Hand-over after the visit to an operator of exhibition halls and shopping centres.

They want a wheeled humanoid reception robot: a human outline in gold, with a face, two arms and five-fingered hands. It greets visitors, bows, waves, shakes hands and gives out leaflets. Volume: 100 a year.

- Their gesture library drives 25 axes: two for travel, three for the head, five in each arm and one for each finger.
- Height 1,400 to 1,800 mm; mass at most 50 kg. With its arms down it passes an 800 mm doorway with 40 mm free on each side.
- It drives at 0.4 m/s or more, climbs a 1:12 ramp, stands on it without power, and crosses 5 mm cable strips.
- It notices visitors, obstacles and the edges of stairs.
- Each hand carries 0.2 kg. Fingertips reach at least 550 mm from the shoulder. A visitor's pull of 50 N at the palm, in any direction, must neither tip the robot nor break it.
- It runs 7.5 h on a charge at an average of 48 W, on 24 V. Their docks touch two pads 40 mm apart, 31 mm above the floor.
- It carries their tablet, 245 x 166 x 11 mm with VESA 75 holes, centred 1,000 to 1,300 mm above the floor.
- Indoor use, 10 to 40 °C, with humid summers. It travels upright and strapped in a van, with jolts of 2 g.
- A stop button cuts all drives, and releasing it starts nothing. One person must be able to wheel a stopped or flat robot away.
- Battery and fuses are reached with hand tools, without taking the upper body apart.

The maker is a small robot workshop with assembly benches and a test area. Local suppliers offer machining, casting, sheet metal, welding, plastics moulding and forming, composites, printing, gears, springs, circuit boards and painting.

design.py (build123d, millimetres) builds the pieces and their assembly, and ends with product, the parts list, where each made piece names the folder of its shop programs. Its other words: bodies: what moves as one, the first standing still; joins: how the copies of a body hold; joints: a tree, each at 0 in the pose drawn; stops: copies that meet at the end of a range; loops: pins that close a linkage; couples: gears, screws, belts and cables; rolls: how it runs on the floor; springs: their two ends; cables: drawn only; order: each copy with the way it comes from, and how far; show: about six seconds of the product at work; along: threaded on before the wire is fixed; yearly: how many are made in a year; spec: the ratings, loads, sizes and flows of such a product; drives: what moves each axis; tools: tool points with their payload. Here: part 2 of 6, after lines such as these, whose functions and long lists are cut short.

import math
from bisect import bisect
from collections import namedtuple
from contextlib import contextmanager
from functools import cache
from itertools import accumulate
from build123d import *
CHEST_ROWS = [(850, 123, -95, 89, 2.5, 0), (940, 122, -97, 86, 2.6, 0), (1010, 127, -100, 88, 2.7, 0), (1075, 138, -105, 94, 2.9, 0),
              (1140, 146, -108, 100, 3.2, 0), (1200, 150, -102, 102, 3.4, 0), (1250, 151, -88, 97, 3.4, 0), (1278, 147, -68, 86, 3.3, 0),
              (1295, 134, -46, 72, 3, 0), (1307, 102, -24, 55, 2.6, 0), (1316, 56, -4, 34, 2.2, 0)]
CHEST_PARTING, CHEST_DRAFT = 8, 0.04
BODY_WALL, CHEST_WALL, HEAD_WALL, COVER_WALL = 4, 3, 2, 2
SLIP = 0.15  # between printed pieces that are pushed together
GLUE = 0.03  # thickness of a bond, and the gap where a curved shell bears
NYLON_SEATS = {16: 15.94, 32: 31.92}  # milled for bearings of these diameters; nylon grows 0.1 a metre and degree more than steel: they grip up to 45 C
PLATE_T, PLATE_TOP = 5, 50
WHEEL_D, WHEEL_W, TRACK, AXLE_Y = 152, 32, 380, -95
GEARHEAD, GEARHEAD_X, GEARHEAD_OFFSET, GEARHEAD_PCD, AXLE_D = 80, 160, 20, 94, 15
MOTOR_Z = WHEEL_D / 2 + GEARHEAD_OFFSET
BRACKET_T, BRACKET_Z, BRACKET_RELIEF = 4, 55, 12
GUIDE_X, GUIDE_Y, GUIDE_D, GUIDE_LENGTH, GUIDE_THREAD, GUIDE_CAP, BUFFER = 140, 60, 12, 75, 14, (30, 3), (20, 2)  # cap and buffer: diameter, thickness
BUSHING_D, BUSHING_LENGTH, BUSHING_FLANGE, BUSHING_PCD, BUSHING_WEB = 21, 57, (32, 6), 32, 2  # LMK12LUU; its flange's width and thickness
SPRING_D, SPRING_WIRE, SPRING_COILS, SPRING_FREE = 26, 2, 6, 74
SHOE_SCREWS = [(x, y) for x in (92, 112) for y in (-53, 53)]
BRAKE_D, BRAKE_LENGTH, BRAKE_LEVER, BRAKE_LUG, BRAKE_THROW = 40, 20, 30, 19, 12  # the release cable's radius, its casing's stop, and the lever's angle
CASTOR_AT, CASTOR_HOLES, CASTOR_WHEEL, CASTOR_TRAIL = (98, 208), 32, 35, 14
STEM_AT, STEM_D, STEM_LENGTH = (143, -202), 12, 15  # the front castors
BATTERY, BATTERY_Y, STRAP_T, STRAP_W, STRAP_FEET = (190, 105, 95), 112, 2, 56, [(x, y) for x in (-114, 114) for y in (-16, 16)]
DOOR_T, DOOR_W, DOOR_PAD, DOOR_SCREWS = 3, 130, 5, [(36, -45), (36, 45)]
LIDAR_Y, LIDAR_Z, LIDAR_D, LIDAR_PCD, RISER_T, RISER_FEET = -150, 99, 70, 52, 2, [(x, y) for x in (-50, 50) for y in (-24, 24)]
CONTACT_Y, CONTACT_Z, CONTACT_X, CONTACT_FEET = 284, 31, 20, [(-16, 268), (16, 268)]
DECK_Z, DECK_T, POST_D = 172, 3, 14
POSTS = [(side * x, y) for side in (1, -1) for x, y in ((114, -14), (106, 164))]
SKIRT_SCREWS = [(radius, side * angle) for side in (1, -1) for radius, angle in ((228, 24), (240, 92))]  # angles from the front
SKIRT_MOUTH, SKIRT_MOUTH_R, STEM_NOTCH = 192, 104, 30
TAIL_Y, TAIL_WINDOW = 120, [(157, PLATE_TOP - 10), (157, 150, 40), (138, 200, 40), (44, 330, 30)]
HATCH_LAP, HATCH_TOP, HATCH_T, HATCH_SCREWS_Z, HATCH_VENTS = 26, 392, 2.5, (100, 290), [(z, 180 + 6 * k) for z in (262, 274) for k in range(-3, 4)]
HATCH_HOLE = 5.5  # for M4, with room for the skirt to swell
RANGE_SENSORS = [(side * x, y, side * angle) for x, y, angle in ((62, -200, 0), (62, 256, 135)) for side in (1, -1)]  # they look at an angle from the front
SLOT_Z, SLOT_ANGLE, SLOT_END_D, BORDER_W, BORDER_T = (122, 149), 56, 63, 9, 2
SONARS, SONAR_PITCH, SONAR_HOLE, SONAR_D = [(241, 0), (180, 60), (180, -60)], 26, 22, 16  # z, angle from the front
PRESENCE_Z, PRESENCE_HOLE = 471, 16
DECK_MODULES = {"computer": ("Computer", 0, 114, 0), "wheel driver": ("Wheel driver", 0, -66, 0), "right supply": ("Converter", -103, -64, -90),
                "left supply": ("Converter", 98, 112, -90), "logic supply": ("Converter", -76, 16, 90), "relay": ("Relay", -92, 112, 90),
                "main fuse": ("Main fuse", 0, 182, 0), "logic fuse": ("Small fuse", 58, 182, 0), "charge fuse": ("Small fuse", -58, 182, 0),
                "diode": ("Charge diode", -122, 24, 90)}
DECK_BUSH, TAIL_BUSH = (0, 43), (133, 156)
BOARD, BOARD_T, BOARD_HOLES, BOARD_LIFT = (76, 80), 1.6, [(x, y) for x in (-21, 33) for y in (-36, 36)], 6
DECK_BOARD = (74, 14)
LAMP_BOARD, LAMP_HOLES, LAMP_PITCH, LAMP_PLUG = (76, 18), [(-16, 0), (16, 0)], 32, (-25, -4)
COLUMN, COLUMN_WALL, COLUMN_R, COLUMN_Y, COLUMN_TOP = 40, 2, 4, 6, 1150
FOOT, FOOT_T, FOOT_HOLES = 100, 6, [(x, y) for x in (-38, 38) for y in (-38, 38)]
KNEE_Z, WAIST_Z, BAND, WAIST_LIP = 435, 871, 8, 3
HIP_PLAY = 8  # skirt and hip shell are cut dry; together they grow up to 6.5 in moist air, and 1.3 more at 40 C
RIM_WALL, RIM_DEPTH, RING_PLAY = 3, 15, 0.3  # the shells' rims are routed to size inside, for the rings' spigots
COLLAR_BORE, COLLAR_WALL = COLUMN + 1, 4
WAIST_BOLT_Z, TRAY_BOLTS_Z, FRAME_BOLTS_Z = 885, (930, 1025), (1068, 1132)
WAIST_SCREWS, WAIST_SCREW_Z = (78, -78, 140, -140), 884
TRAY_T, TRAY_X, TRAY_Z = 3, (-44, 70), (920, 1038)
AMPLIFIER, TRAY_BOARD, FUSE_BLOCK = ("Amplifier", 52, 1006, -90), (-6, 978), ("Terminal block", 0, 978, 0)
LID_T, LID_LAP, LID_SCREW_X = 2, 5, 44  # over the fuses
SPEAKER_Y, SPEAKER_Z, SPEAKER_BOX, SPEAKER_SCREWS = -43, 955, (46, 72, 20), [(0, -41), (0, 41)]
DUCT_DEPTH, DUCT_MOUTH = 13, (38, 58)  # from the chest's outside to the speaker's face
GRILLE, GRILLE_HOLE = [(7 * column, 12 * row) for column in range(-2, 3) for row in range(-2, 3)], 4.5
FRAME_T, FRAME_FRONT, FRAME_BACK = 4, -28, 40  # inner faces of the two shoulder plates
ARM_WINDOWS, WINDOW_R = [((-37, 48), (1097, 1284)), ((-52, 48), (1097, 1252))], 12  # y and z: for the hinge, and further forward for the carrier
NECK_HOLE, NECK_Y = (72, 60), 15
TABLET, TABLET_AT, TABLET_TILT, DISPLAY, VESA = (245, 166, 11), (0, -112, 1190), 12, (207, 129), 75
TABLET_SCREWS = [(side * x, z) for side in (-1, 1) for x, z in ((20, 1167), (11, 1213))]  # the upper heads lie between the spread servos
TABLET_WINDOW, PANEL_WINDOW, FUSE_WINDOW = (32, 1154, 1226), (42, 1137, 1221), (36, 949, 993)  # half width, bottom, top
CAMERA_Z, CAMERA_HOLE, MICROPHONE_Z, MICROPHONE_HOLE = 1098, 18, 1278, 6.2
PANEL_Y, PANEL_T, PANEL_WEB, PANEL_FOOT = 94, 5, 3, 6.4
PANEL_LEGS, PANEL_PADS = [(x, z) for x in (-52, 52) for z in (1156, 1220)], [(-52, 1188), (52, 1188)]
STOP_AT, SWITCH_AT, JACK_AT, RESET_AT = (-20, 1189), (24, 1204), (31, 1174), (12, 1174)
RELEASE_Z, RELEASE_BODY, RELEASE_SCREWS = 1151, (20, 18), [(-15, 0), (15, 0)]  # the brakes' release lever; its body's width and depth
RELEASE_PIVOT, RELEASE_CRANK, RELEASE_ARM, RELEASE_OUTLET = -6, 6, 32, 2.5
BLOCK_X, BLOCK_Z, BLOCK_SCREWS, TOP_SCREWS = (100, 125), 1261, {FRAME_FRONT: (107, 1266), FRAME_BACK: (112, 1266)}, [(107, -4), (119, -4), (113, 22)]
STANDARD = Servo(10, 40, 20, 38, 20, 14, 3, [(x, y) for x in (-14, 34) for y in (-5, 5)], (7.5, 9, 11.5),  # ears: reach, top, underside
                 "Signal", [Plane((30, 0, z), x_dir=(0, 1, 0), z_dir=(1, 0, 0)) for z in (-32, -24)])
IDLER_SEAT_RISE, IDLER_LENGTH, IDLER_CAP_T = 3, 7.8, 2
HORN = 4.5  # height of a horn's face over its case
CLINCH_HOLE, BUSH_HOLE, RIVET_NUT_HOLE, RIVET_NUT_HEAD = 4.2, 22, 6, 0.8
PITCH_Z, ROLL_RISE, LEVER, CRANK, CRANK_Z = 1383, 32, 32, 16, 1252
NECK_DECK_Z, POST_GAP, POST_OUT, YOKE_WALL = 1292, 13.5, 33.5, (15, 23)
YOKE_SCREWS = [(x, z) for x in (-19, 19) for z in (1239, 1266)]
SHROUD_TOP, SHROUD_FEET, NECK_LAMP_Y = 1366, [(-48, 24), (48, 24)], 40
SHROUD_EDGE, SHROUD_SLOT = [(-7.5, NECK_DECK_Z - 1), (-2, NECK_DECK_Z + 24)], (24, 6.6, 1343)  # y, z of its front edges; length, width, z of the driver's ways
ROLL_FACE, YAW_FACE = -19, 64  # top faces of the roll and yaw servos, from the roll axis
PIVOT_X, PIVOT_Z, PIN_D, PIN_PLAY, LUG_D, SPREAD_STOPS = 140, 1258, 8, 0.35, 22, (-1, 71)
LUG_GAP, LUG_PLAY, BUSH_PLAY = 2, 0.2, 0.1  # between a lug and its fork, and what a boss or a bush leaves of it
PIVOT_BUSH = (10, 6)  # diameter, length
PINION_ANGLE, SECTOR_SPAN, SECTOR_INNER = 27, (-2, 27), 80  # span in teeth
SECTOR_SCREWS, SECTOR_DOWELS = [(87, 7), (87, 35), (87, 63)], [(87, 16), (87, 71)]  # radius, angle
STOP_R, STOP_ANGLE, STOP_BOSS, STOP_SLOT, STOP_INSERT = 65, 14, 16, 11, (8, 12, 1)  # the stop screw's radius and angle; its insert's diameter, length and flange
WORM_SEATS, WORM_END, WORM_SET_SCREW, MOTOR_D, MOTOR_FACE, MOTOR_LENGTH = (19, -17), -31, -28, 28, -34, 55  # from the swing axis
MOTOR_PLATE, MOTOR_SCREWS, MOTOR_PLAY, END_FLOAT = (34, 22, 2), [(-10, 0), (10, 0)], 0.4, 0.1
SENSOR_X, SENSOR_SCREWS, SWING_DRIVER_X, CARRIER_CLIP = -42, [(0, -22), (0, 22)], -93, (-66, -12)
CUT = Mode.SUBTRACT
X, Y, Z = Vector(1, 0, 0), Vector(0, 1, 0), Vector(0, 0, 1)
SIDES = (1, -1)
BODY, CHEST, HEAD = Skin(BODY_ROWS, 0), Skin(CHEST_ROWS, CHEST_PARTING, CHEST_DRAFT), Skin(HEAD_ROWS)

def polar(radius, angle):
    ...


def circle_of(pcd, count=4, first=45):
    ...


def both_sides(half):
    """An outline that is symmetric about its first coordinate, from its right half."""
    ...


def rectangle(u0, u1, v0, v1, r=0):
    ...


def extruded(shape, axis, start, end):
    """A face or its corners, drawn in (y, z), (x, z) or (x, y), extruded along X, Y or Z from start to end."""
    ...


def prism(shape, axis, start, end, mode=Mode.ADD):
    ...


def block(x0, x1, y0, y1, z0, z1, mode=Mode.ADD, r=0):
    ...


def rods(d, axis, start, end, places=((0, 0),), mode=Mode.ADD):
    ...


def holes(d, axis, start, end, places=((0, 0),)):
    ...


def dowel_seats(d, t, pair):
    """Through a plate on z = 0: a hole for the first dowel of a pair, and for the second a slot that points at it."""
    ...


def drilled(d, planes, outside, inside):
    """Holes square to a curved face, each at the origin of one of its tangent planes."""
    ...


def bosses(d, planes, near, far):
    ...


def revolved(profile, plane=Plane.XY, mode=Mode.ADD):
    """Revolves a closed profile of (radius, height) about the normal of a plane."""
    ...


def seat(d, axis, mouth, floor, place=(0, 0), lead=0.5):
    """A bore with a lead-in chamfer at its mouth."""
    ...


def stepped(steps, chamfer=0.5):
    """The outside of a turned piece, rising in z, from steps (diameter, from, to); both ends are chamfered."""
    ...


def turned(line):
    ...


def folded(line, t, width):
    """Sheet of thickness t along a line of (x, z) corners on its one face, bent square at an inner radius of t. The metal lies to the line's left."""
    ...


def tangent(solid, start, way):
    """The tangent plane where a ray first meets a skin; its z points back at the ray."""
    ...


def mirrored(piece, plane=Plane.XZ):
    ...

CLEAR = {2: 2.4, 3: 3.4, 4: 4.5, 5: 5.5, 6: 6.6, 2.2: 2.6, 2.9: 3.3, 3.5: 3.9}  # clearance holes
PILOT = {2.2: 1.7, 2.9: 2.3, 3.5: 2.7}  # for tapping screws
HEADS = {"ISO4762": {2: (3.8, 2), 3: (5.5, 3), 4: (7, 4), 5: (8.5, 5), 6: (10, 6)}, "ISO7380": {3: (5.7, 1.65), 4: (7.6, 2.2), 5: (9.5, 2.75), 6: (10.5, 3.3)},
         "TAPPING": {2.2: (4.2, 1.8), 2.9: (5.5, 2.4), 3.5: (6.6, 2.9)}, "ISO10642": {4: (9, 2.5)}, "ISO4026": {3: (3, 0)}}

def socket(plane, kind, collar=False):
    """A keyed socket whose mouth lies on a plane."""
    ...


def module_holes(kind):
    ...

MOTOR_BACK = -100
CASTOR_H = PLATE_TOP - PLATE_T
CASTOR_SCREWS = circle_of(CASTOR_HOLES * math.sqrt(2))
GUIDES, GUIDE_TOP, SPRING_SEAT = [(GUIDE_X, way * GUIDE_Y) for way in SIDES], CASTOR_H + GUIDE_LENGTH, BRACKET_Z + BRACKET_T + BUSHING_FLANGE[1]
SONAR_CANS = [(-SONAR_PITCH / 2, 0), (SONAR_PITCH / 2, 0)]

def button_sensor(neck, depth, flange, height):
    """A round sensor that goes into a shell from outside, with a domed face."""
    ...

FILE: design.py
@cache
def make_presence_sensor():
    return button_sensor(PRESENCE_HOLE - 0.2, 14, 21, 8)


@cache
def make_chest_camera():
    with BuildPart() as camera:
        add(button_sensor(CAMERA_HOLE - 0.2, 20, 24, 7))
        seat(7, Z, 7, 5.5, lead=1)
    return camera.part


CAMERA_PORT = Plane((0, 0, -4.5), x_dir=X, z_dir=-Z)


@cache
def make_head_camera():
    with BuildPart() as camera:
        block(-8, 8, -8, 8, 0, 3)
        rods(8, Z, 3, 11)
        block(-4.5, 4.5, -3, 3, -4.5, 0)
        socket(CAMERA_PORT, "Small")
    return camera.part


@cache
def make_speaker():
    """A 40 mm driver in its sealed box; z = 0 is the gasket on its face, drawn squeezed"""
    width, height, depth = SPEAKER_BOX
    with BuildPart() as speaker:
        block(-width / 2, width / 2, -height / 2, height / 2, 0, depth, r=5)
        block(-5, 5, SPEAKER_SCREWS[0][1] - 4, SPEAKER_SCREWS[1][1] + 4, 0, 2, r=3)
        revolved([(0, 0), (17, 0), (5, 5), (0, 4)], mode=CUT)
        holes(CLEAR[2.9], Z, 0, 2, SPEAKER_SCREWS)
    return speaker.part


VESA_HOLES = circle_of(VESA * math.sqrt(2))


@cache
def make_tablet_case():
    """z = 0 is its back, with the VESA 75 pattern."""
    w, h, t = TABLET
    with BuildPart() as case:
        block(-w / 2, w / 2, -h / 2, h / 2, 0, t, r=6)
        fillet(case.faces().sort_by(Axis.Z)[0].edges(), 4)
        block(3 - w / 2, w / 2 - 3, 3 - h / 2, h / 2 - 3, t - 2, t, CUT, r=3)
        holes(4, Z, 0, 7, VESA_HOLES)
    return case.part


@cache
def make_tablet_bezel():
    w, h, t = TABLET
    with BuildPart() as bezel:
        block(3 - w / 2, w / 2 - 3, 3 - h / 2, h / 2 - 3, t - 2, t, r=3)
        block(-DISPLAY[0] / 2, DISPLAY[0] / 2, -DISPLAY[1] / 2, DISPLAY[1] / 2, t - 2, t, CUT)
        holes(4, Z, t - 0.6, t, [(0, h / 2 - 11)])
    return bezel.part


@cache
def make_tablet_display():
    with BuildPart() as display:
        block(-DISPLAY[0] / 2, DISPLAY[0] / 2, -DISPLAY[1] / 2, DISPLAY[1] / 2, TABLET[2] - 2, TABLET[2] - 0.3)
    return display.part


@cache
def make_stop_button():
    """Latching mushroom button for a 22 mm hole"""
    with BuildPart() as button:
        revolved([(0, -38), (9.5, -38), (9.5, -14), (11, -14), (11, 0), (15, 0), (15, 6), (10, 8), (10, 16), (19, 16), (19, 26, 7), (0, 26)])
    return button.part


@cache
def make_main_switch():
    with BuildPart() as switch:
        block(-9.5, 9.5, -6.35, 6.35, -11, 0)
        block(-3.9, 3.9, -2.4, 2.4, -17, -11)
        block(-10.5, 10.5, -7.5, 7.5, 0, 2)
        prism([(-8.3, 2), (8.3, 2), (8.3, 5), (-8.3, 3)], Y, -5, 5)
    return switch.part


@cache
def make_charge_socket():
    with BuildPart() as socket:
        turned([(3.25, -13), (3.25, -8), (4, -8), (4, 0), (5, 0), (5, 2)])
        holes(5.6, Z, -7, 2)
        rods(2, Z, -7, 0)
    return socket.part


@cache
def make_reset_button():
    """Push button for an 8 mm hole"""
    with BuildPart() as button:
        turned([(3.25, -15), (3.25, -8), (4, -8), (4, 0), (5.5, 0), (5.5, 2), (3, 2), (3, 4)])
    return button.part


RELEASE_THROW = BRAKE_THROW * BRAKE_LEVER / RELEASE_CRANK


@cache
def make_release_housing():
    """z = 0 lies on the panel, and the two cables leave toward +y"""
    half, depth = RELEASE_BODY[0] / 2, RELEASE_BODY[1]
    with BuildPart() as housing:
        block(-half, half, -half, half, -depth, 0, r=1)
        block(-half - 9, half + 9, -half - 1, half + 1, 0, 2, r=3)
        block(-4.1, 4.1, -7.6, 7.6, RELEASE_PIVOT - 8, 2, CUT)
        rods(3, X, -half, half, [(0, RELEASE_PIVOT)])
        holes(1.6, Y, 0, half, [(way * RELEASE_OUTLET, RELEASE_PIVOT - RELEASE_CRANK) for way in SIDES])
        holes(CLEAR[2.9], Z, 0, 2, RELEASE_SCREWS)
    return housing.part


@cache
def make_release_handle():
    """Pushed down, it opens both wheel brakes without power and stays there, so that the robot can be wheeled away"""
    with BuildPart() as handle:
        rods(2 * RELEASE_CRANK - 1.2, X, -4, 4)
        prism(rectangle(-2.5, 2.5, 0, RELEASE_ARM, 2), X, -4, 4)
        prism(rectangle(-2.5, 2.5, RELEASE_ARM - 12, RELEASE_ARM, 2), X, -8, 8)
        holes(3.1, X, -4, 4)
    return handle.part


@cache
def make_swing_motor():
    """12 V gearmotor, 28 mm, 19:1; z = 0 is its face."""
    with BuildPart() as motor:
        turned(stepped([(MOTOR_D, 5 - MOTOR_LENGTH, 0)]))
        holes(4.1, Z, -6, 0)
        holes(3, Z, -6, 0, MOTOR_SCREWS)
    return motor.part


@cache
def make_swing_motor_cap():
    with BuildPart() as cap:
        turned(stepped([(MOTOR_D + 0.6, -MOTOR_LENGTH, 5 - MOTOR_LENGTH)], 1))
    return cap.part


@cache
def make_swing_motor_shaft():
    with BuildPart() as shaft:
        turned(stepped([(3.99, -6, 10)], 0.3))
        block(1.5, 3, -2, 2, 1, 10, CUT)
    return shaft.part


@cache
def make_angle_sensor():
    with BuildPart() as sensor:
        block(-9, 9, -26, 26, 0, 1.6, r=3)
        block(-6, 6, -8, 8, 1.6, 5)
        holes(CLEAR[2.9], Z, 0, 1.6, SENSOR_SCREWS)
    return sensor.part


# ================================================================ base

def from_front(radius, angle):
    return polar(radius, angle - 90)


def arcs_through(points):
    """A closed outline of circular arcs, each through three of the points."""
    ring = [*points, points[0]]
    return Face(Wire([Edge.make_three_point_arc(*ring[k:k + 3]) for k in range(0, len(points), 2)]))


def turn_and_shift(places, x, y, angle=0):
    return [tuple((Pos(x, y) * Rot(0, 0, angle) * Pos(*p)).position)[:2] for p in places]


def module_screws(modules):
    return [p for kind, x, y, angle in modules for p in turn_and_shift(module_holes(kind), x, y, angle)]


SKIRT_SCREW_PLACES = [from_front(*p) for p in SKIRT_SCREWS]
DRIVE_SCREWS = {side: [(side * x, AXLE_Y + y) for x, y in SHOE_SCREWS] for side in SIDES}
COLUMN_SCREWS = turn_and_shift(FOOT_HOLES, 0, COLUMN_Y)
PLATE_BUSHES = [(0, LIDAR_Y), TAIL_BUSH, (-TAIL_BUSH[0], TAIL_BUSH[1])]
DOOR_Y = BATTERY_Y + BATTERY[1] / 2 + DOOR_PAD


def body_outline(z, inset):
    return arcs_through([tuple(BODY.point(z, angle, inset))[:2] for angle in range(0, 360, 10)])


@cache
def make_chassis_plate():
    """Three lobes: a sprung wheel and a castor in each front one, two castors under the tail. The drives come out through it from below"""
    back = GEARHEAD_X + MOTOR_BACK - 2
    t, openings = PLATE_T, ((back - BRAKE_LENGTH, TRACK / 2, BRAKE_D / 2 + 3), (back, TRACK / 2, GEARHEAD / 2 + 3),
                            (EAR_X - 2, (TRACK + WHEEL_W) / 2 + 4, WHEEL_D / 2 + 3))
    with BuildPart() as plate:
        prism(body_outline(CASTOR_H, 0), Z, 0, t)
        for side in SIDES:
            for x0, x1, half in openings:
                block(side * x0, side * x1, AXLE_Y - half, AXLE_Y + half, 0, t, CUT, r=4)
            holes(5, Z, 0, t, DRIVE_SCREWS[side])
            holes(4, Z, 0, t, turn_and_shift(CASTOR_SCREWS, side * CASTOR_AT[0], CASTOR_AT[1]))
            holes(STEM_D + 0.5, Z, 0, t, [(side * STEM_AT[0], STEM_AT[1])])
        holes(5, Z, 0, t, turn_and_shift(DOOR_SCREWS, 0, DOOR_Y, 90))
        holes(CLEAR[6], Z, 0, t, POSTS + COLUMN_SCREWS)
        holes(CLEAR[5], Z, 0, t, SKIRT_SCREW_PLACES)
        holes(4, Z, 0, t, turn_and_shift(STRAP_FEET, 0, BATTERY_Y) + turn_and_shift(RISER_FEET, 0, LIDAR_Y) + CONTACT_FEET)
        holes(3, Z, 0, t, [p for place in RANGE_SENSORS for p in turn_and_shift(module_holes("Range sensor"), *place)])
        holes(BUSH_HOLE, Z, 0, t, PLATE_BUSHES)
    return plate.part


DOOR_LINE = [(0, 55), (0, 0), (46, 0)]


@cache
def make_battery_door():
    """An angle behind the battery: through its pad it presses the battery against the strap's lip"""
    with BuildPart() as door:
        folded(DOOR_LINE, DOOR_T, DOOR_W)
        holes(CLEAR[5], Z, 0, DOOR_T, DOOR_SCREWS)
    return door.part


PILOT_HOLE, GUIDE_HOLE, BRACKET_W, EAR_X = 24.5, GUIDE_D + 1, 2 * GUIDE_Y + BUSHING_FLANGE[0], GUIDE_X - BUSHING_FLANGE[0] / 2
BRACKET_LINE = [(EAR_X, 0), (GEARHEAD_X + BRACKET_T, 0), (GEARHEAD_X + BRACKET_T, MOTOR_Z - BRACKET_Z + GEARHEAD / 2 + 2)]
BRACKET_GAP = (GEARHEAD / 2, GUIDE_Y - BUSHING_FLANGE[0] / 2)  # the bend relief between the tongue and an ear
BUSHING_SCREWS = [p for guide in GUIDES for p in turn_and_shift(circle_of(BUSHING_PCD), *guide)]


@cache
def make_motor_bracket():
    """The gearhead is bolted to its upright, and an ear on either side carries a linear bushing"""
    x, (tongue_half, ear) = GEARHEAD_X, BRACKET_GAP
    with BuildPart() as bracket:
        folded(BRACKET_LINE, BRACKET_T, BRACKET_W)
        block(EAR_X, x + BRACKET_T, -ear, ear, 0, BRACKET_RELIEF, CUT)
        block(x, x + BRACKET_T, -tongue_half, tongue_half, 0, BRACKET_RELIEF)
        holes(GUIDE_HOLE, Z, 0, BRACKET_T, GUIDES)
        holes(4, Z, 0, BRACKET_T, BUSHING_SCREWS)
        holes(CLEAR[6], X, x, x + BRACKET_T, turn_and_shift(circle_of(GEARHEAD_PCD), 0, MOTOR_Z - BRACKET_Z))
        holes(PILOT_HOLE, X, x, x + BRACKET_T, [(0, WHEEL_D / 2 - BRACKET_Z)])
    return bracket.part


@cache
def make_drive_shoe():
    """It carries a drive's two guide posts, and bears up against the underside of the chassis plate"""
    inner, outer, end = SHOE_SCREWS[0][0] - 8, 2 * GUIDE_X - EAR_X, WHEEL_D / 2 + 9
    leg = [SHOE_SCREWS[1][1] + way * 10 for way in (-1, 1)]
    half = [(leg[0], EAR_X, 6), (leg[0], inner, 4), (leg[1], inner, 4), (leg[1], EAR_X, 6), (end, EAR_X, 4), (end, outer, 4)]
    with BuildPart() as shoe:
        prism([(x, y, r) for y, x, r in both_sides(half)], Z, 0, PLATE_T)
        holes(CLEAR[5], Z, 0, PLATE_T, SHOE_SCREWS)
        holes(CLEAR[6], Z, 0, PLATE_T, GUIDES)
    return shoe.part


@cache
def make_wheel_spring():
    """2 N/mm, 37 N as fitted. With the drives' own weight the four put 230 N on the drive wheels, and 185 N at the foot of a 1:12 ramp"""
    with BuildPart() as spring:
        rods(SPRING_D, Z, 0, GUIDE_TOP - SPRING_SEAT)
        holes(SPRING_D - 2 * SPRING_WIRE, Z, 0, GUIDE_TOP - SPRING_SEAT)
    return spring.part


def hat_line(half, height, foot):
    return [(-foot, 0), (-half, 0), (-half, height), (half, height), (half, 0), (foot, 0)]


STRAP_H = BATTERY[2] + 0.5
STRAP_LINE, RISER_LINE, RISER_W = hat_line(BATTERY[0] / 2 + 0.5, STRAP_H, 123), hat_line(36, LIDAR_Z - PLATE_TOP - RISER_T, 57), 68
LIP_LINE, LIP_W = [(-BATTERY[1] / 2, STRAP_H - 50), (-BATTERY[1] / 2, STRAP_H), (0, STRAP_H)], 60


@cache
def make_battery_strap():
    """The battery slides in under it from the tail, as far as its lip."""
    with BuildPart() as lips:
        folded(LIP_LINE, STRAP_T, LIP_W)
    with BuildPart() as strap:
        folded(STRAP_LINE, STRAP_T, STRAP_W)
        add(Rot(0, 0, 90) * lips.part)
        holes(CLEAR[4], Z, 0, STRAP_T, STRAP_FEET)
    return strap.part


@cache
def make_lidar_riser():
    with BuildPart() as riser:
        folded(RISER_LINE, RISER_T, RISER_W)
        holes(CLEAR[4], Z, 0, RISER_T, RISER_FEET)
        holes(CLEAR[3], Z, 20, 80, circle_of(LIDAR_PCD))
    return riser.part


CONTACT_T, CONTACT_SCREWS = 2, [(-8, 0), (8, 0)]


@cache
def make_contact_block():
    """Insulator for the two charging contacts, under the tail"""
    y = CONTACT_FEET[0][1]
    with BuildPart() as holder:
        block(-26, 26, y - 8, CONTACT_Y, CASTOR_H - 6, CASTOR_H, r=2)
        block(-36, 36, CONTACT_Y - 10, CONTACT_Y, CONTACT_Z - 11, CASTOR_H, r=2)
        holes(CLEAR[4], Z, CASTOR_H - 6, CASTOR_H, CONTACT_FEET)
        holes(PILOT[2.9], Y, CONTACT_Y - 10, CONTACT_Y, [(side * CONTACT_X + x, CONTACT_Z) for side in SIDES for x, _ in CONTACT_SCREWS])
        holes(5, Y, CONTACT_Y - 10, CONTACT_Y, [(side * CONTACT_X, CONTACT_Z) for side in SIDES])
    return holder.part


@cache
def make_charging_contact():
    with BuildPart() as contact:
        block(-14, 14, -9, 9, 0, CONTACT_T, r=2)
        holes(CLEAR[2.9], Z, 0, CONTACT_T, CONTACT_SCREWS)
    return contact.part


POST_LINE, POST_THREAD = stepped([(POST_D, 0, DECK_Z - PLATE_TOP)]), 16


@cache
def make_deck_post():
    length = DECK_Z - PLATE_TOP
    with BuildPart() as post:
        turned(POST_LINE)
        for end, way in ((0, 1), (length, -1)):
            holes(6, Z, end, end + way * POST_THREAD)
            holes(5, Z, end, end + way * (POST_THREAD + 4))
    return post.part


@cache
def make_deck():
    """Carries the electrics. Fuses, relay and computer lie under the hatch, and a hand reaches the rest from there"""
    half = COLLAR_BORE / 2
    with BuildPart() as deck:
        prism(both_sides([(138, -104, 14), (138, 110, 20), (116, 176, 12), (90, 196, 10)]), Z, 0, DECK_T)
        block(-half, half, COLUMN_Y - half, COLUMN_Y + half, 0, DECK_T, CUT, r=2)
        holes(BUSH_HOLE, Z, 0, DECK_T, [DECK_BUSH])
        holes(CLEAR[6], Z, 0, DECK_T, POSTS)
        holes(3, Z, 0, DECK_T, module_screws(DECK_MODULES.values()) + turn_and_shift(BOARD_HOLES, *DECK_BOARD))
    return deck.part


@cache
def make_controller_board():
    with BuildPart() as board:
        block(-BOARD[0] / 2, BOARD[0] / 2, -BOARD[1] / 2, BOARD[1] / 2, 0, BOARD_T)
        holes(3.2, Z, 0, BOARD_T, BOARD_HOLES)
    return board.part


@cache
def make_lamp_board():
    with BuildPart() as board:
        block(-LAMP_BOARD[0] / 2, LAMP_BOARD[0] / 2, -LAMP_BOARD[1] / 2, LAMP_BOARD[1] / 2, 0, BOARD_T)
        holes(3.2, Z, 0, BOARD_T, LAMP_HOLES)
    return board.part


@cache
def make_column_foot():
    with BuildPart() as foot:
        block(-FOOT / 2, FOOT / 2, -FOOT / 2, FOOT / 2, 0, FOOT_T, r=6)
        holes(CLEAR[6], Z, 0, FOOT_T, FOOT_HOLES)
        holes(20, Z, 0, FOOT_T)
    return foot.part


COLUMN_FOOT_Z = PLATE_TOP + FOOT_T
COLUMN_BOLTS, SLEEVES = [(5, z) for z in (WAIST_BOLT_Z, *TRAY_BOLTS_Z)] + [(6, z) for z in FRAME_BOLTS_Z], {5: 8, 6: 10}


@cache
def make_column():
    """Square tube 40 x 40 x 2"""
    half, bore = COLUMN / 2, COLUMN / 2 - COLUMN_WALL
    with BuildPart() as column:
        block(-half, half, -half, half, COLUMN_FOOT_Z, COLUMN_TOP, r=COLUMN_R)
        block(-bore, bore, -bore, bore, COLUMN_FOOT_Z, COLUMN_TOP, CUT, r=COLUMN_R - COLUMN_WALL)
        for d, z in COLUMN_BOLTS:
            holes(CLEAR[d], Y, -half, 0, [(0, z)])
            holes(SLEEVES[d] + 0.2, Y, 0, half, [(0, z)])  # a sleeve keeps the bolt from crushing the tube
    return column.part


# ================================================================ body shells

SKIRT_TOP, HIP_Z, CHEST_Z = KNEE_Z - BAND / 2, (KNEE_Z + BAND / 2, WAIST_Z + BAND / 2 - WAIST_LIP - HIP_PLAY), (WAIST_Z + BAND / 2, CHEST_ROWS[-1][0])
SKIRT_OPENING = [(*from_front(2 * SKIRT_MOUTH, lobe), SKIRT_MOUTH_R) for lobe in (60, 180, 300)]
# The disc that cuts the lidar slot runs along these points, and rounds its ends
SLOT_PATH = [tuple(BODY.point(SLOT_Z[1], SLOT_ANGLE * k / 16 * 0.915, -16))[:2] for k in range(-16, 17)]


def standing_clear(plane, skin, footprint):
    """The plane, lifted until a flat face of that footprint clears the skin."""
    rises = [plane.to_local_coords(tangent(skin, plane.from_local_coords((u, v, 30)), -plane.z_dir).origin).Z for u, v in footprint]
    return plane.offset(math.ceil(max(rises) * 10) / 10 + 0.1)


@cache
def sonar_planes():
    footprint = [p for x, y in SONAR_CANS for p in turn_and_shift(circle_of(SONAR_PITCH + 1, 8, 0), x, y)]
    return [standing_clear(BODY.plane(z, angle), BODY.solid(PLATE_TOP, SKIRT_TOP), footprint) for z, angle in SONARS]


def sonar_holes():
    return [Plane(plane.from_local_coords(can), z_dir=plane.z_dir) for plane in sonar_planes() for can in SONAR_CANS]


def ring_screw_planes(z):
    return [BODY.plane(z, angle) for angle in (150, -150)]


HATCH_GAP = RIVET_NUT_HEAD + 0.1  # the hatch lies on its rivet nuts' heads
RIMS = {"skirt": (SKIRT_TOP, SKIRT_TOP - RIM_DEPTH, SKIRT_TOP), "knee": (HIP_Z[0], HIP_Z[0] + RIM_DEPTH, HIP_Z[0] + RIM_DEPTH),
        "waist": (HIP_Z[1], HIP_Z[1] - RIM_DEPTH, HIP_Z[1])}  # z of the mouth, the floor and the narrowest place


def rim_bore(name):
    mouth, floor, narrowest = RIMS[name]
    prism(body_outline(narrowest, RIM_WALL), Z, mouth, floor, CUT)


def ring_spigot(name, root):
    """Goes into a routed rim, and ends in a taper."""
    mouth, floor, narrowest = RIMS[name]
    way, inset = math.copysign(1, floor - mouth), RIM_WALL + RING_PLAY
    prism(body_outline(narrowest, inset), Z, root, floor - 3 * way)
    add(Solid.make_loft([Pos(0, 0, floor - way * back) * body_outline(narrowest, inset + more).outer_wire() for back, more in ((3, 0), (1, 1))], ruled=True))


def hatch_body(inset, beyond=0):
    return BODY.solid(CASTOR_H - beyond, HATCH_TOP + beyond, inset, step=14)


@cache
def rivet_nut_planes():
    skin = BODY.solid(PLATE_TOP, SKIRT_TOP)
    return [tangent(skin, (side * 300, TAIL_Y - HATCH_LAP / 2, z), -X * side).offset(GLUE) for side in SIDES for z in HATCH_SCREWS_Z]


@cache
def hatch_screw_planes():
    return [tangent(hatch_body(-HATCH_GAP - HATCH_T), plane.offset(10).origin, -plane.z_dir).offset(GLUE) for plane in rivet_nut_planes()]


def hatch_vent_planes():
    return [BODY.plane(z, angle, -HATCH_GAP - HATCH_T) for z, angle in HATCH_VENTS]


def lidar_slot():
    (x, y), r = SLOT_PATH[-1], SLOT_END_D / 2
    prism(both_sides([(x + 60, -330), (x, y), (x - r, y + r)]), Z, *SLOT_Z, CUT)
    holes(SLOT_END_D, Z, *SLOT_Z, [(x, y), (-x, y)])


def ahead_of(y):
    return extruded(rectangle(-400, 400, -400, y), Z, 0, KNEE_Z + 20)


@cache
def make_skirt():
    """It ends at a frame before the tail, which is the hatch."""
    with BuildPart() as skirt:
        add(BODY.solid(PLATE_TOP, SKIRT_TOP) & ahead_of(TAIL_Y))
        add(BODY.solid(PLATE_TOP + BODY_WALL, SKIRT_TOP + 1, BODY_WALL) & ahead_of(TAIL_Y - BODY_WALL), mode=CUT)
        prism(SKIRT_OPENING, Z, PLATE_TOP - 1, PLATE_TOP + BODY_WALL + 1, CUT)
        prism(both_sides(TAIL_WINDOW), Y, TAIL_Y - BODY_WALL - 1, TAIL_Y + 1, CUT)
        holes(6, Z, PLATE_TOP - 1, PLATE_TOP + BODY_WALL + 1, SKIRT_SCREW_PLACES)
        holes(STEM_NOTCH, Z, PLATE_TOP - 1, PLATE_TOP + BODY_WALL + 1, [(side * STEM_AT[0], STEM_AT[1]) for side in SIDES])
        rim_bore("skirt")
        lidar_slot()
        drilled(SONAR_HOLE, sonar_holes(), 2, 12)
        drilled(CLEAR[3.5], ring_screw_planes(SKIRT_TOP - 8), 2, 7)
        drilled(RIVET_NUT_HOLE, rivet_nut_planes(), 2, 8)
    return skirt.part


@cache
def make_hatch():
    """The whole tail comes off by four screws, and bares battery and deck. It laps the skirt, and its foot goes round the plate's edge"""
    with BuildPart() as hatch:
        add(hatch_body(-HATCH_GAP - HATCH_T))
        add(hatch_body(-HATCH_GAP, 1), mode=CUT)
        add(ahead_of(TAIL_Y - HATCH_LAP), mode=CUT)
        drilled(HATCH_HOLE, hatch_screw_planes(), 1, 5)
        drilled(6, hatch_vent_planes(), 1, 5)
    return hatch.part


@cache
def make_nut_plate():
    """Bonded inside the skirt's foot"""
    with BuildPart() as plate:
        block(-10, 10, -10, 10, 0, PLATE_T, r=3)
        holes(5, Z, 0, PLATE_T)
    return plate.part


BORDER_END = [from_front(radius, SLOT_ANGLE + 2.4) for radius in (280, 340)]


@cache
def make_slot_border():
    low, high = SLOT_Z[0] - BORDER_W, SLOT_Z[1] + BORDER_W
    with BuildPart() as border:
        add(BODY.solid(low - 2, high + 2, -BORDER_T - GLUE, step=12))
        add(BODY.solid(low - 3, high + 3, -GLUE, step=12), mode=CUT)
        prism(both_sides([(0, 0), BORDER_END[1], (BORDER_END[1][0], -300)]), Z, low, high, Mode.INTERSECT)
        lidar_slot()
    return border.part


SONAR_SLEEVE, BEZEL_BORE = 9, SONAR_D + 0.1
BEZEL_LINE = [(SONAR_HOLE / 2 - 0.5, -SONAR_SLEEVE), (SONAR_HOLE / 2 - 0.1, 0.6 - SONAR_SLEEVE), (SONAR_HOLE / 2 - 0.1, 0),
              (SONAR_PITCH / 2 - 0.1, 0), (SONAR_PITCH / 2 - 0.1, 1), (SONAR_PITCH / 2 - 2, 2.2)]


@cache
def make_sonar_bezel():
    with BuildPart() as bezel:
        turned(BEZEL_LINE)
        holes(BEZEL_BORE, Z, -SONAR_SLEEVE, 3)
    return bezel.part


@cache
def presence_plane():
    return standing_clear(BODY.plane(PRESENCE_Z, 0), BODY.solid(*HIP_Z), circle_of(21, 8, 0))


@cache
def make_hip_shell():
    with BuildPart() as hip:
        add(BODY.solid(*HIP_Z))
        add(BODY.solid(HIP_Z[0] - 1, HIP_Z[1] + 1, BODY_WALL), mode=CUT)
        rim_bore("knee")
        rim_bore("waist")
        drilled(PRESENCE_HOLE, [presence_plane()], 2, 8)
        drilled(CLEAR[3.5], ring_screw_planes(HIP_Z[0] + 8), 2, 7)
    return hip.part


def level(skin, z, inset):
    return Pos(0, 0, -z) * Face(skin.outline(z, inset))


def column_spider(z0, z1, collar_top, reach_x, reach_y):
    """Four spokes from a ring to a collar round the column."""
    half, out = COLLAR_BORE / 2, COLLAR_BORE / 2 + COLLAR_WALL
    block(-reach_x, reach_x, COLUMN_Y - 3, COLUMN_Y + 3, z0, z1)
    block(-3, 3, *reach_y, z0, z1)
    block(-out, out, COLUMN_Y - out, COLUMN_Y + out, z0, collar_top, r=6)
    block(-half, half, COLUMN_Y - half, COLUMN_Y + half, z0, collar_top, CUT, r=3)


@cache
def make_knee_ring():
    """The dark band at the knee seam: it centres the skirt and the hip shell on the column."""
    low, high = SKIRT_TOP, HIP_Z[0]
    with BuildPart() as ring:
        prism(level(BODY, KNEE_Z, -0.4), Z, low, high)
        ring_spigot("skirt", low)
        ring_spigot("knee", high)
        prism(level(BODY, high + RIM_DEPTH, RIM_WALL + 4.5), Z, low - RIM_DEPTH, high + RIM_DEPTH, CUT)
        column_spider(low, high, high, 110, (-97, 97))
        screws = ring_screw_planes(low - 8) + ring_screw_planes(high + 8)
        bosses(9, screws, BODY_WALL + 2, 17)
        drilled(PILOT[3.5], screws, 0, 18)
    return ring.part


def waist_screw_planes():
    return [CHEST.plane(WAIST_SCREW_Z, angle) for angle in WAIST_SCREWS]

@cache
def make_waist_ring():
    """The dark band at the waist seam: bolted to the column, it takes the chest's screws. The hip shell slides on its spigot as the nylon swells."""
    low, high = WAIST_Z - BAND / 2, CHEST_Z[0]
    with BuildPart() as ring:
        prism(level(BODY, WAIST_Z - 2, -0.4), Z, high - WAIST_LIP, high)
        ring_spigot("waist", high - WAIST_LIP)
        add(CHEST.solid(high, high + 16, CHEST_WALL + 0.03))
        prism(level(CHEST, high + 16, CHEST_WALL + 5.5), Z, HIP_Z[1] - RIM_DEPTH, high + 17, CUT)
        column_spider(low, high, WAIST_BOLT_Z + 8, 116, (-89, 82))
        holes(CLEAR[5], Y, COLUMN_Y - 25, COLUMN_Y + 25, [(0, WAIST_BOLT_Z)])
        block(-6, 6, -100, -70, WAIST_BOLT_Z - 5.5, high + 17, CUT)  # lets the bolt and its key in
        bosses(8, waist_screw_planes(), CHEST_WALL + 2, 14)
        drilled(PILOT[2.9], waist_screw_planes(), 0, 15)
    return ring.part


def chest_half(side, inset=0):
    return CHEST.solid(CHEST_Z[0] - bool(inset), CHEST_Z[1] - inset - bool(inset), inset, side, bool(inset), step=16)


def on_chest(start, way):
    return tangent(chest_half(1 if way == -Y or (way == -Z and start[1] > CHEST_PARTING) else -1), start, way)


@cache
def top_screw_planes(side):
    return [on_chest((side * x, y, 1400), -Z) for x, y in TOP_SCREWS]


@cache
def back_screw_planes():
    return [on_chest((x, 200, z), -Y) for x, z in PANEL_PADS]


@cache
def camera_plane():
    return standing_clear(on_chest((0, -200, CAMERA_Z), Y), chest_half(-1), circle_of(24, 8, 0))


@cache
def microphone_plane():
    return on_chest((0, -200, MICROPHONE_Z), Y)


@cache
def speaker_plane(side):
    """Tangent to the chest's flank in the middle of a grille; x is level."""
    flank = on_chest((side * 200, SPEAKER_Y, SPEAKER_Z), -X * side)
    return Plane(flank.origin, x_dir=Z.cross(flank.z_dir), z_dir=flank.z_dir)


def grille_planes():
    return [Plane(speaker_plane(side).from_local_coords(p), z_dir=speaker_plane(side).z_dir) for side in SIDES for p in GRILLE]


@cache
def lid_nut_planes():
    return [on_chest((side * LID_SCREW_X, 200, sum(FUSE_WINDOW[1:]) / 2), -Y).offset(GLUE) for side in SIDES]


def lid_screw_planes():
    return [plane.offset(HATCH_GAP + LID_T) for plane in lid_nut_planes()]


def chest_screw_planes(side):
    planes = waist_screw_planes() + top_screw_planes(1) + top_screw_planes(-1) + back_screw_planes()
    return [plane for plane in planes if (plane.origin.Y - CHEST_PARTING) * side > 0]


NECK_OPENING = rectangle(-NECK_HOLE[0], NECK_HOLE[0], NECK_Y - 3 - NECK_HOLE[1], NECK_Y - 3 + NECK_HOLE[1], NECK_HOLE[1] - 2)


def chest_shell(side, *windows):
    add(chest_half(side))
    add(chest_half(side, CHEST_WALL), mode=CUT)
    block(-160, 160, CHEST_PARTING - SLIP, CHEST_PARTING + SLIP, 800, 1330, CUT)  # the seam
    block(-160, 160, -120, 120, 800, CHEST_Z[0] + SLIP, CUT)
    prism(NECK_OPENING, Z, 1270, 1330, CUT)
    for way in SIDES:
        for across, up in ARM_WINDOWS[:1 + (side < 0)]:
            prism(rectangle(*across, *up, WINDOW_R), X, way * 110, way * 160, CUT)
    for half, bottom, top in windows:
        prism(rectangle(-half, half, bottom, top, 6), Y, side * 60, side * 130, CUT)
    drilled(CLEAR[2.9], chest_screw_planes(side), 2, 6)


@cache
def make_chest_front():
    with BuildPart() as chest:
        chest_shell(-1, TABLET_WINDOW)
        drilled(CAMERA_HOLE, [camera_plane()], 2, 8)
        drilled(MICROPHONE_HOLE, [microphone_plane()], 2, 6)
        drilled(GRILLE_HOLE, grille_planes(), 2, 7)
    return chest.part


@cache
def make_chest_back():
    with BuildPart() as chest:
        chest_shell(1, PANEL_WINDOW, FUSE_WINDOW)
        drilled(RIVET_NUT_HOLE, lid_nut_planes(), 2, 6)
    return chest.part


@cache
def make_fuse_lid():
    """It lies on two rivet nuts in the chest's back; with it off, the seven blade fuses stand in the window"""
    half, bottom, top = LID_SCREW_X + 8, FUSE_WINDOW[1] - LID_LAP, FUSE_WINDOW[2] + LID_LAP
    with BuildPart() as lid:
        add(CHEST.solid(bottom - 2, top + 2, -HATCH_GAP - LID_T, 1, step=12))
        add(CHEST.solid(bottom - 3, top + 3, -HATCH_GAP, 1, 1, step=12), mode=CUT)
        prism(rectangle(-half, half, bottom, top, 8), Y, 60, 130, Mode.INTERSECT)
        drilled(CLEAR[4], lid_screw_planes(), 1, 4)
    return lid.part


@cache
def make_speaker_duct_left():
    """Bonded all round behind the grille: the cone's front plays only to the outside"""
    plane, (width, height, _), (across, along) = speaker_plane(1), SPEAKER_BOX, DUCT_MOUTH
    end = SPEAKER_SCREWS[1][1] + 5
    with BuildPart() as duct:
        add(plane * extruded(both_sides([(6, -end, 3), (width / 2, -height / 2, 4), (width / 2, height / 2, 4), (6, end, 3)]), Z, -DUCT_DEPTH, 2))
        add(CHEST.solid(SPEAKER_Z - end - 4, SPEAKER_Z + end + 4, CHEST_WALL + GLUE, -1, step=12), mode=Mode.INTERSECT)
        add(plane * extruded(rectangle(-across / 2, across / 2, -along / 2, along / 2, 4), Z, -DUCT_DEPTH, 2), mode=CUT)
        drilled(PILOT[2.9], [Plane(plane.from_local_coords(p), z_dir=plane.z_dir) for p in SPEAKER_SCREWS], 2, DUCT_DEPTH)
    return duct.part


@cache
def make_speaker_duct_right():
    return mirrored(make_speaker_duct_left(), Plane.YZ)


# ================================================================ inside the chest

TRAY_Y, FUSE_PLATE_Y = COLUMN_Y - COLUMN / 2, COLUMN_Y + COLUMN / 2


@cache
def make_equipment_tray():
    """On the column's front, for the chest board and the sound module. Drawn flat, in (x, z) of the robot."""
    with BuildPart() as tray:
        block(*TRAY_X, *TRAY_Z, 0, TRAY_T, r=6)
        holes(CLEAR[5], Z, 0, TRAY_T, [(0, z) for z in TRAY_BOLTS_Z])
        holes(3, Z, 0, TRAY_T, module_screws([AMPLIFIER]) + turn_and_shift(BOARD_HOLES, *TRAY_BOARD))
    return tray.part


@cache
def make_fuse_plate():
    """On the column's back, under the nuts of the tray's bolts: the fuse block faces its lid."""
    z = FUSE_BLOCK[2]
    with BuildPart() as plate:
        prism(both_sides([(14, TRAY_Z[0], 6), (38, z - 28, 6), (38, z + 28, 6), (14, TRAY_Z[1], 6)]), Z, 0, TRAY_T)
        holes(CLEAR[5], Z, 0, TRAY_T, [(0, z) for z in TRAY_BOLTS_Z])
        holes(3, Z, 0, TRAY_T, module_screws([FUSE_BLOCK]))
    return plate.part


SPACER_LENGTH = FRAME_BACK - COLUMN_Y - COLUMN / 2
SPACER_LINE = stepped([(20, 0, SPACER_LENGTH)])


@cache
def make_frame_spacer():
    with BuildPart() as spacer:
        turned(SPACER_LINE)
        holes(CLEAR[6], Z, 0, SPACER_LENGTH)
    return spacer.part


def on_sector(places, side):
    """Places on a sector, in (x, z): tooth 0 points at the pinion of the hanging arm."""
    return [(side * (PIVOT_X + u), PIVOT_Z + v) for u, v in (polar(r, 180 + PINION_ANGLE + angle) for r, angle in places)]


def shoulder_plate(lower, face):
    """Drawn flat, in (x, z) of the robot."""
    r = LUG_D / 2
    prism(both_sides([(26, 1052, 8), *lower, (PIVOT_X + r, PIVOT_Z + r, r - 0.5), (128, PIVOT_Z + r), (122, 1273, 6)]), Z, 0, FRAME_T)
    holes(PIVOT_BUSH[0], Z, 0, FRAME_T, [(side * PIVOT_X, PIVOT_Z) for side in SIDES])
    holes(CLEAR[6], Z, 0, FRAME_T, [(0, z) for z in FRAME_BOLTS_Z])
    holes(CLEAR[3.5], Z, 0, FRAME_T, YOKE_SCREWS + [(side * BLOCK_SCREWS[face][0], BLOCK_SCREWS[face][1]) for side in SIDES])


@cache
def make_front_shoulder_plate():
    r = LUG_D / 2
    with BuildPart() as plate:
        shoulder_plate([(26, 1100, 30), (48, 1160, 30), (48, 1215, 20), (82, PIVOT_Z - r, 20), (PIVOT_X + r, PIVOT_Z - r, r - 0.5)], FRAME_FRONT)
        holes(CLEAR[3.5], Z, 0, FRAME_T, TABLET_SCREWS)
        holes(BUSH_HOLE, Z, 0, FRAME_T, [(0, TABLET_AT[2])])
    return plate.part


@cache
def make_back_shoulder_plate():
    """It covers the sectors' teeth from behind. The ends of its two slots stop the spread."""
    play = math.degrees((STOP_SLOT - HEADS["ISO4762"][6][0]) / 2 / STOP_R)
    first, last = (180 + STOP_ANGLE + end + way * play for end, way in zip(SPREAD_STOPS, SIDES))
    with BuildPart() as plate:
        shoulder_plate([(26, 1100, 30), (70, 1148, 20), (PIVOT_X + 28, 1156, 6), (PIVOT_X + 21, 1183, 5), (PIVOT_X + LUG_D / 2, 1188, 5)], FRAME_BACK)
        block(-38, 38, 1158, 1224, 0, FRAME_T, CUT, r=8)
        for side in SIDES:
            holes(CLEAR[4], Z, 0, FRAME_T, on_sector(SECTOR_SCREWS, side))
            dowel_seats(4, FRAME_T, on_sector(SECTOR_DOWELS, side))
            with BuildSketch() as slot:
                way = [(side * (PIVOT_X + u), PIVOT_Z + v) for u, v in (polar(STOP_R, angle) for angle in (first, (first + last) / 2, last))]
                SlotArc(Edge.make_three_point_arc(*way), STOP_SLOT)
            extrude(slot.sketch, FRAME_T, Z, mode=CUT)
        holes(3, Z, 0, FRAME_T, PANEL_LEGS)
    return plate.part


@cache
def make_shoulder_block_left():
    """Spaces the two shoulder plates, and takes the screws on top of the shoulder."""
    with BuildPart() as spacer:
        block(*BLOCK_X, FRAME_FRONT, FRAME_BACK, BLOCK_Z, 1320)
        prism(rectangle(FRAME_FRONT + 14, FRAME_BACK - 14, BLOCK_Z - 5, BLOCK_Z + 20, 4), X, *BLOCK_X, CUT)
        add(CHEST.solid(1240, CHEST_Z[1] - CHEST_WALL - 1, CHEST_WALL + 0.03, step=9), mode=Mode.INTERSECT)
        for face, way in ((FRAME_FRONT, 1), (FRAME_BACK, -1)):
            holes(PILOT[3.5], Y, face, face + way * 11, [BLOCK_SCREWS[face]])
        drilled(PILOT[2.9], top_screw_planes(1), 0, 15)
    return spacer.part


@cache
def make_shoulder_block_right():
    return mirrored(make_shoulder_block_left(), Plane.YZ)


TABLET_PLANE = Plane(TABLET_AT, x_dir=X, z_dir=(0, *polar(-1, -TABLET_TILT)))


@cache
def make_tablet_bracket():
    face, (half, low, high) = FRAME_FRONT - FRAME_T, TABLET_WINDOW
    lower, upper = (x - 6 for x, _ in TABLET_SCREWS[2:])
    with BuildPart() as bracket:
        prism(rectangle(6 - half, half - 6, low + 7, high - 7, 6), Y, -130, face)
        prism(both_sides([(lower, low + 9.5), (lower, low + 19), (half - 8.5, low + 19), (half - 8.5, high - 19), (upper, high - 19), (upper, high - 9.5)]),
              Y, -130, face, CUT)
        add(TABLET_PLANE * extruded(rectangle(-60, 60, -60, 60), Z, -4, 40), mode=CUT)
        add(TABLET_PLANE * extruded(rectangle(-44, 44, -44, 44, 6), Z, -4, 0))
        add([TABLET_PLANE * Solid.make_cylinder(d / 2, 4, Plane((*p, -4))) for d, p in [(24, (0, 0)), *((CLEAR[4], p) for p in VESA_HOLES)]], mode=CUT)
        holes(PILOT[3.5], Y, face - 11, face, TABLET_SCREWS)
    return bracket.part


@cache
def make_switch_panel():
    """Stop and reset buttons, main switch, charging socket and brake release, behind the window in the chest's back."""
    plate, half, bottom, lever = FRAME_BACK + FRAME_T, PANEL_WINDOW[0] + 3, PANEL_WINDOW[1] - 3, RELEASE_BODY[0] / 2 + SLIP
    with BuildPart() as panel:
        rods(10, Y, PANEL_Y - 8, 110, PANEL_PADS)
        add(CHEST.solid(1140, 1240, CHEST_WALL + 0.03), mode=Mode.INTERSECT)
        prism(both_sides([(half, bottom, 6), (58, 1150, 6), (58, 1226, 6)]), Y, PANEL_Y - PANEL_T, PANEL_Y)
        rods(8, Y, PANEL_Y - 8, PANEL_Y, turn_and_shift(RELEASE_SCREWS, 0, RELEASE_Z))
        rods(11, Y, plate, PANEL_Y - PANEL_T, PANEL_LEGS)
        prism(rectangle(4, 42, JACK_AT[1] - 10, SWITCH_AT[1] + 10, 3), Y, PANEL_Y - PANEL_T, PANEL_Y - PANEL_WEB, CUT)
        holes(CLEAR[3], Y, plate, PANEL_Y, PANEL_LEGS)
        holes(6.4, Y, plate + PANEL_FOOT, PANEL_Y, PANEL_LEGS)
        holes(22.3, Y, 80, PANEL_Y, [STOP_AT])
        holes(8.2, Y, 80, PANEL_Y, [JACK_AT, RESET_AT])
        prism(rectangle(-lever, lever, RELEASE_Z - lever, RELEASE_Z + lever), Y, 80, PANEL_Y, CUT)
        holes(PILOT[2.9], Y, 80, PANEL_Y, turn_and_shift(RELEASE_SCREWS, 0, RELEASE_Z))
        prism(rectangle(SWITCH_AT[0] - 9.6, SWITCH_AT[0] + 9.6, SWITCH_AT[1] - 6.45, SWITCH_AT[1] + 6.45), Y, 80, PANEL_Y, CUT)
        drilled(PILOT[2.9], back_screw_planes(), 0, 16)
    return panel.part


# ================================================================ neck

CRANK_Y, ROD_Y, ROD_LENGTH = NECK_Y - LEVER + CRANK, NECK_Y - LEVER, PITCH_Z - CRANK_Z
PITCH_SERVO_X = YOKE_WALL[1] - STANDARD.ears[1]
ROD_EYE, ROD_PIN, CLEVIS = 8, 4, 8  # width of the rod's eyes, their pins, half width of a clevis


@cache
def make_neck_yoke():
    """Sits between the shoulder plates: mount of the nodding servo, neck deck, and the two grey uprights."""
    deck = NECK_DECK_Z - 4
    with BuildPart() as yoke:
        prism(rectangle(-64, 64, NECK_Y - 53, NECK_Y + 51, 50), Z, deck, NECK_DECK_Z)
        for side in SIDES:
            x0, x1 = sorted((side * POST_GAP, side * POST_OUT))
            block(side * YOKE_WALL[0], side * YOKE_WALL[1], FRAME_FRONT, FRAME_BACK, YOKE_SCREWS[0][1] - 5, deck)
            prism([(NECK_Y - 22, deck), (NECK_Y + 14, deck), (NECK_Y + 11, PITCH_Z + 11, 10.5),
                   (NECK_Y - 11, PITCH_Z + 11, 10.5), (NECK_Y - 19, PITCH_Z - 45, 40)], X, x0, x1)
            block(x0 + 3, x1 - 3, NECK_Y - 8, NECK_Y + 16, NECK_DECK_Z, PITCH_Z - 14, CUT)
            block(x0 + 7, x1 - 7, NECK_Y - 24, NECK_Y - 16, NECK_DECK_Z, PITCH_Z - 10, CUT)
            rods(10.5, X, side * (POST_GAP - LUG_GAP + LUG_PLAY), side * POST_GAP, [(NECK_Y, PITCH_Z)])  # bears on a bearing's inner ring
            block(side * 36, side * 50, -4, 12, deck, NECK_DECK_Z, CUT, r=4)  # ways for the leads
        rods(8, Z, deck - 5, deck, SHROUD_FEET)
        rods(7, Z, deck - 1, NECK_DECK_Z + 3, turn_and_shift(LAMP_HOLES, 0, NECK_LAMP_Y))
        holes(PILOT[2.9], Z, deck - 5, NECK_DECK_Z + 3, SHROUD_FEET + turn_and_shift(LAMP_HOLES, 0, NECK_LAMP_Y))
        block(-8, 8, ROD_Y - 9, ROD_Y + 12, deck, NECK_DECK_Z, CUT, r=5)
        block(-8, 8, 14, 28, deck, NECK_DECK_Z, CUT, r=4)
        holes(PIN_D, X, -POST_OUT, POST_OUT, [(NECK_Y, PITCH_Z)])
        prism(rectangle(CRANK_Y - 10.4, CRANK_Y + 30.4, CRANK_Z - 10.4, CRANK_Z + 10.4), X, 0, 30, CUT)
        prism(rectangle(CRANK_Y - 21, CRANK_Y + 14, CRANK_Z - 10.4, CRANK_Z + 10.4, 4), X, -30, 0, CUT)
        holes(PILOT[2.9], X, *YOKE_WALL, [(CRANK_Y + x, CRANK_Z + y) for x, y in STANDARD.holes])
        holes(PILOT[3.5], Y, FRAME_FRONT, FRAME_FRONT + 11, YOKE_SCREWS)
        holes(PILOT[3.5], Y, FRAME_BACK - 11, FRAME_BACK, YOKE_SCREWS)
    return yoke.part


@cache
def make_neck_shroud():
    """Translucent, lit from inside; open to the front."""
    section = lambda z, a, b, inset: Pos(0, NECK_Y, z) * Wire([Edge.make_ellipse(a - inset, b - inset)])
    rows = [(NECK_DECK_Z, 62, 50), (NECK_DECK_Z + 40, 53, 46), (SHROUD_TOP, 43, 40)]
    outside, (length, width, z) = Solid.make_loft([section(*row, 0) for row in rows]), SHROUD_SLOT
    with BuildPart() as shroud:
        add(outside)
        add(Solid.make_loft([section(*row, 1.8) for row in rows]), mode=CUT)
        prism(both_sides([(54, NECK_DECK_Z - 1), (52, NECK_DECK_Z + 24), (36, NECK_DECK_Z + 20), (35, SHROUD_TOP + 1)]), Y, -60, NECK_Y, CUT)
        jaw_room = [(-40, NECK_DECK_Z + 23), (NECK_Y + 3, NECK_DECK_Z + 34, 12), (NECK_Y + 3, SHROUD_TOP + 1), (-40, SHROUD_TOP + 1)]
        prism(jaw_room, X, -70, 70, CUT)
        for side in SIDES:
            prism([*SHROUD_EDGE, *((-40, height) for _, height in SHROUD_EDGE[::-1])], X, side * 51.5, side * 70, CUT)
        for x, y in SHROUD_FEET:
            add(extruded(rectangle(x - math.copysign(5, x), x + math.copysign(16, x), y - 5, y + 5), Z, NECK_DECK_Z, NECK_DECK_Z + 2) & outside)
        holes(CLEAR[2.9], Z, NECK_DECK_Z, NECK_DECK_Z + 2, SHROUD_FEET)
        holes(6.4, Z, NECK_DECK_Z + 2, SHROUD_TOP, SHROUD_FEET)
        with BuildSketch(Plane.YZ), Locations((SHROUD_FEET[0][1], z)):
            SlotOverall(length, width, rotation=90)
        extrude(amount=70, both=True, mode=CUT)
    return shroud.part


def clevis(y):
    """Room and pin hole for an eye of the push rod, at y on the level of the origin."""
    prism([(y - 10, -15), (y + 21, -15), (y + 6, 0), (y + 21, 15), (y - 10, 15)], X, -ROD_EYE / 2 - 0.3, ROD_EYE / 2 + 0.3, CUT)
    holes(ROD_PIN, X, -CLEVIS, CLEVIS + 2, [(y, 0)])


CRANK_FACE, CRANK_SCREWS = PITCH_SERVO_X - HORN, [(0, way * STANDARD.horn_pcd / 2) for way in SIDES]


@cache
def make_neck_crank():
    """x is the servo's axis"""
    with BuildPart() as crank:
        prism([(-CRANK - 5, -5, 4.5), (-9, -5), (-4, -10.5, 3), (6, -10.5, 4), (6, 10.5, 4), (-4, 10.5, 3), (-9, 5), (-CRANK - 5, 5, 4.5)],
              X, -CLEVIS, CRANK_FACE)
        block(-CLEVIS, CRANK_FACE - 5, -3.5, 10, -15, 15, CUT)
        clevis(-CRANK)
        holes(CLEAR[3], X, 0, CRANK_FACE, CRANK_SCREWS)
    return crank.part


@cache
def make_neck_rod():
    """The stepped white rod; z = 0 is its lower eye."""
    with BuildPart() as rod:
        turned([(3.5, 8), (3.5, 26), (5, 30), (5, 62), (7, 63), (7, ROD_LENGTH - 20), (3.5, ROD_LENGTH - 14), (3.5, ROD_LENGTH - 8)])
        for z, way in ((0, 1), (ROD_LENGTH, -1)):
            rods(10, X, -ROD_EYE / 2, ROD_EYE / 2, [(0, z)])
            block(-ROD_EYE / 2, ROD_EYE / 2, -3.6, 3.6, z, z + way * 10)
            holes(ROD_PIN + 0.2, X, -ROD_EYE / 2, ROD_EYE / 2, [(0, z)])
    return rod.part


@cache
def make_pitch_pin():
    with BuildPart() as pin:
        turned(pivot_pin_line(PITCH_GRIP))
    return pin.part


CRADLE_Y = ROLL_FACE + STANDARD.ears[2]


@cache
def make_pitch_block():
    """Nods between the uprights, and cradles the roll servo"""
    half = POST_GAP - LUG_GAP
    with BuildPart() as nod:
        rods(LUG_D, X, -half, half)
        prism([(-LEVER - 5, -5, 4.5), (0, -8), (0, 8), (-LEVER - 5, 5, 4.5)], X, -CLEVIS, CLEVIS)
        block(-half, half, CRADLE_Y, CRADLE_Y + 8, 6, 16)
        prism(rectangle(-19, 39, ROLL_RISE - 17, ROLL_RISE + 14, 3), Y, CRADLE_Y, CRADLE_Y + 8)
        prism(rectangle(-10.3, 30.3, ROLL_RISE - 10.3, ROLL_RISE + 10.3), Y, -20, 20, CUT)
        holes(PILOT[2.9], Y, -20, 20, turn_and_shift(STANDARD.holes, 0, ROLL_RISE))
        holes(12, X, -half, half)
        seat(NYLON_SEATS[16], X, half, half - 5)
        seat(NYLON_SEATS[16], X, -half, 5 - half)
        clevis(-LEVER)
    return nod.part


ROLL_BACK = ROLL_FACE + STANDARD.height
ROLL_SEAT = ROLL_BACK + IDLER_SEAT_RISE
YAW_SERVO_HOLES = [(y, x) for x, y in STANDARD.holes]


@cache
def make_roll_fork():
    """Rolls on the roll servo's horn and an idler, and carries the yaw servo"""
    horn, floor = ROLL_FACE - HORN, YAW_FACE - STANDARD.height
    cheek = [(-13, -13, 12.5), (13, -13, 12.5), (13, floor), (-13, floor)]
    with BuildPart() as fork:
        prism(cheek, Y, horn - 4, horn)
        prism(cheek, Y, ROLL_SEAT - 1.2, ROLL_SEAT + 5)
        block(-13, 13, horn - 4, 39, floor - 4, floor)
        for y0, y1 in ((-19, -10.3), (30.3, 39)):
            block(-10, 10, y0, y1, floor, YAW_FACE - STANDARD.ears[2])
        holes(PILOT[2.9], Z, floor + 12, YAW_FACE, YAW_SERVO_HOLES)
        prism(rectangle(-6, 6, floor + 2, floor + 10, 1), Y, 30, 39, CUT)  # window for the servo's plug
        holes(CLEAR[3], Y, horn - 4, horn, circle_of(STANDARD.horn_pcd, 4, 0))
        holes(13, Y, ROLL_BACK, ROLL_SEAT)
        seat(NYLON_SEATS[16], Y, ROLL_SEAT + 5, ROLL_SEAT, lead=0.3)
    return fork.part


YAW_BEARING_Z = YAW_FACE + HORN + 0.5  # the head frame's shoulder stands on the inner ring, clear of the outer ring and the cap
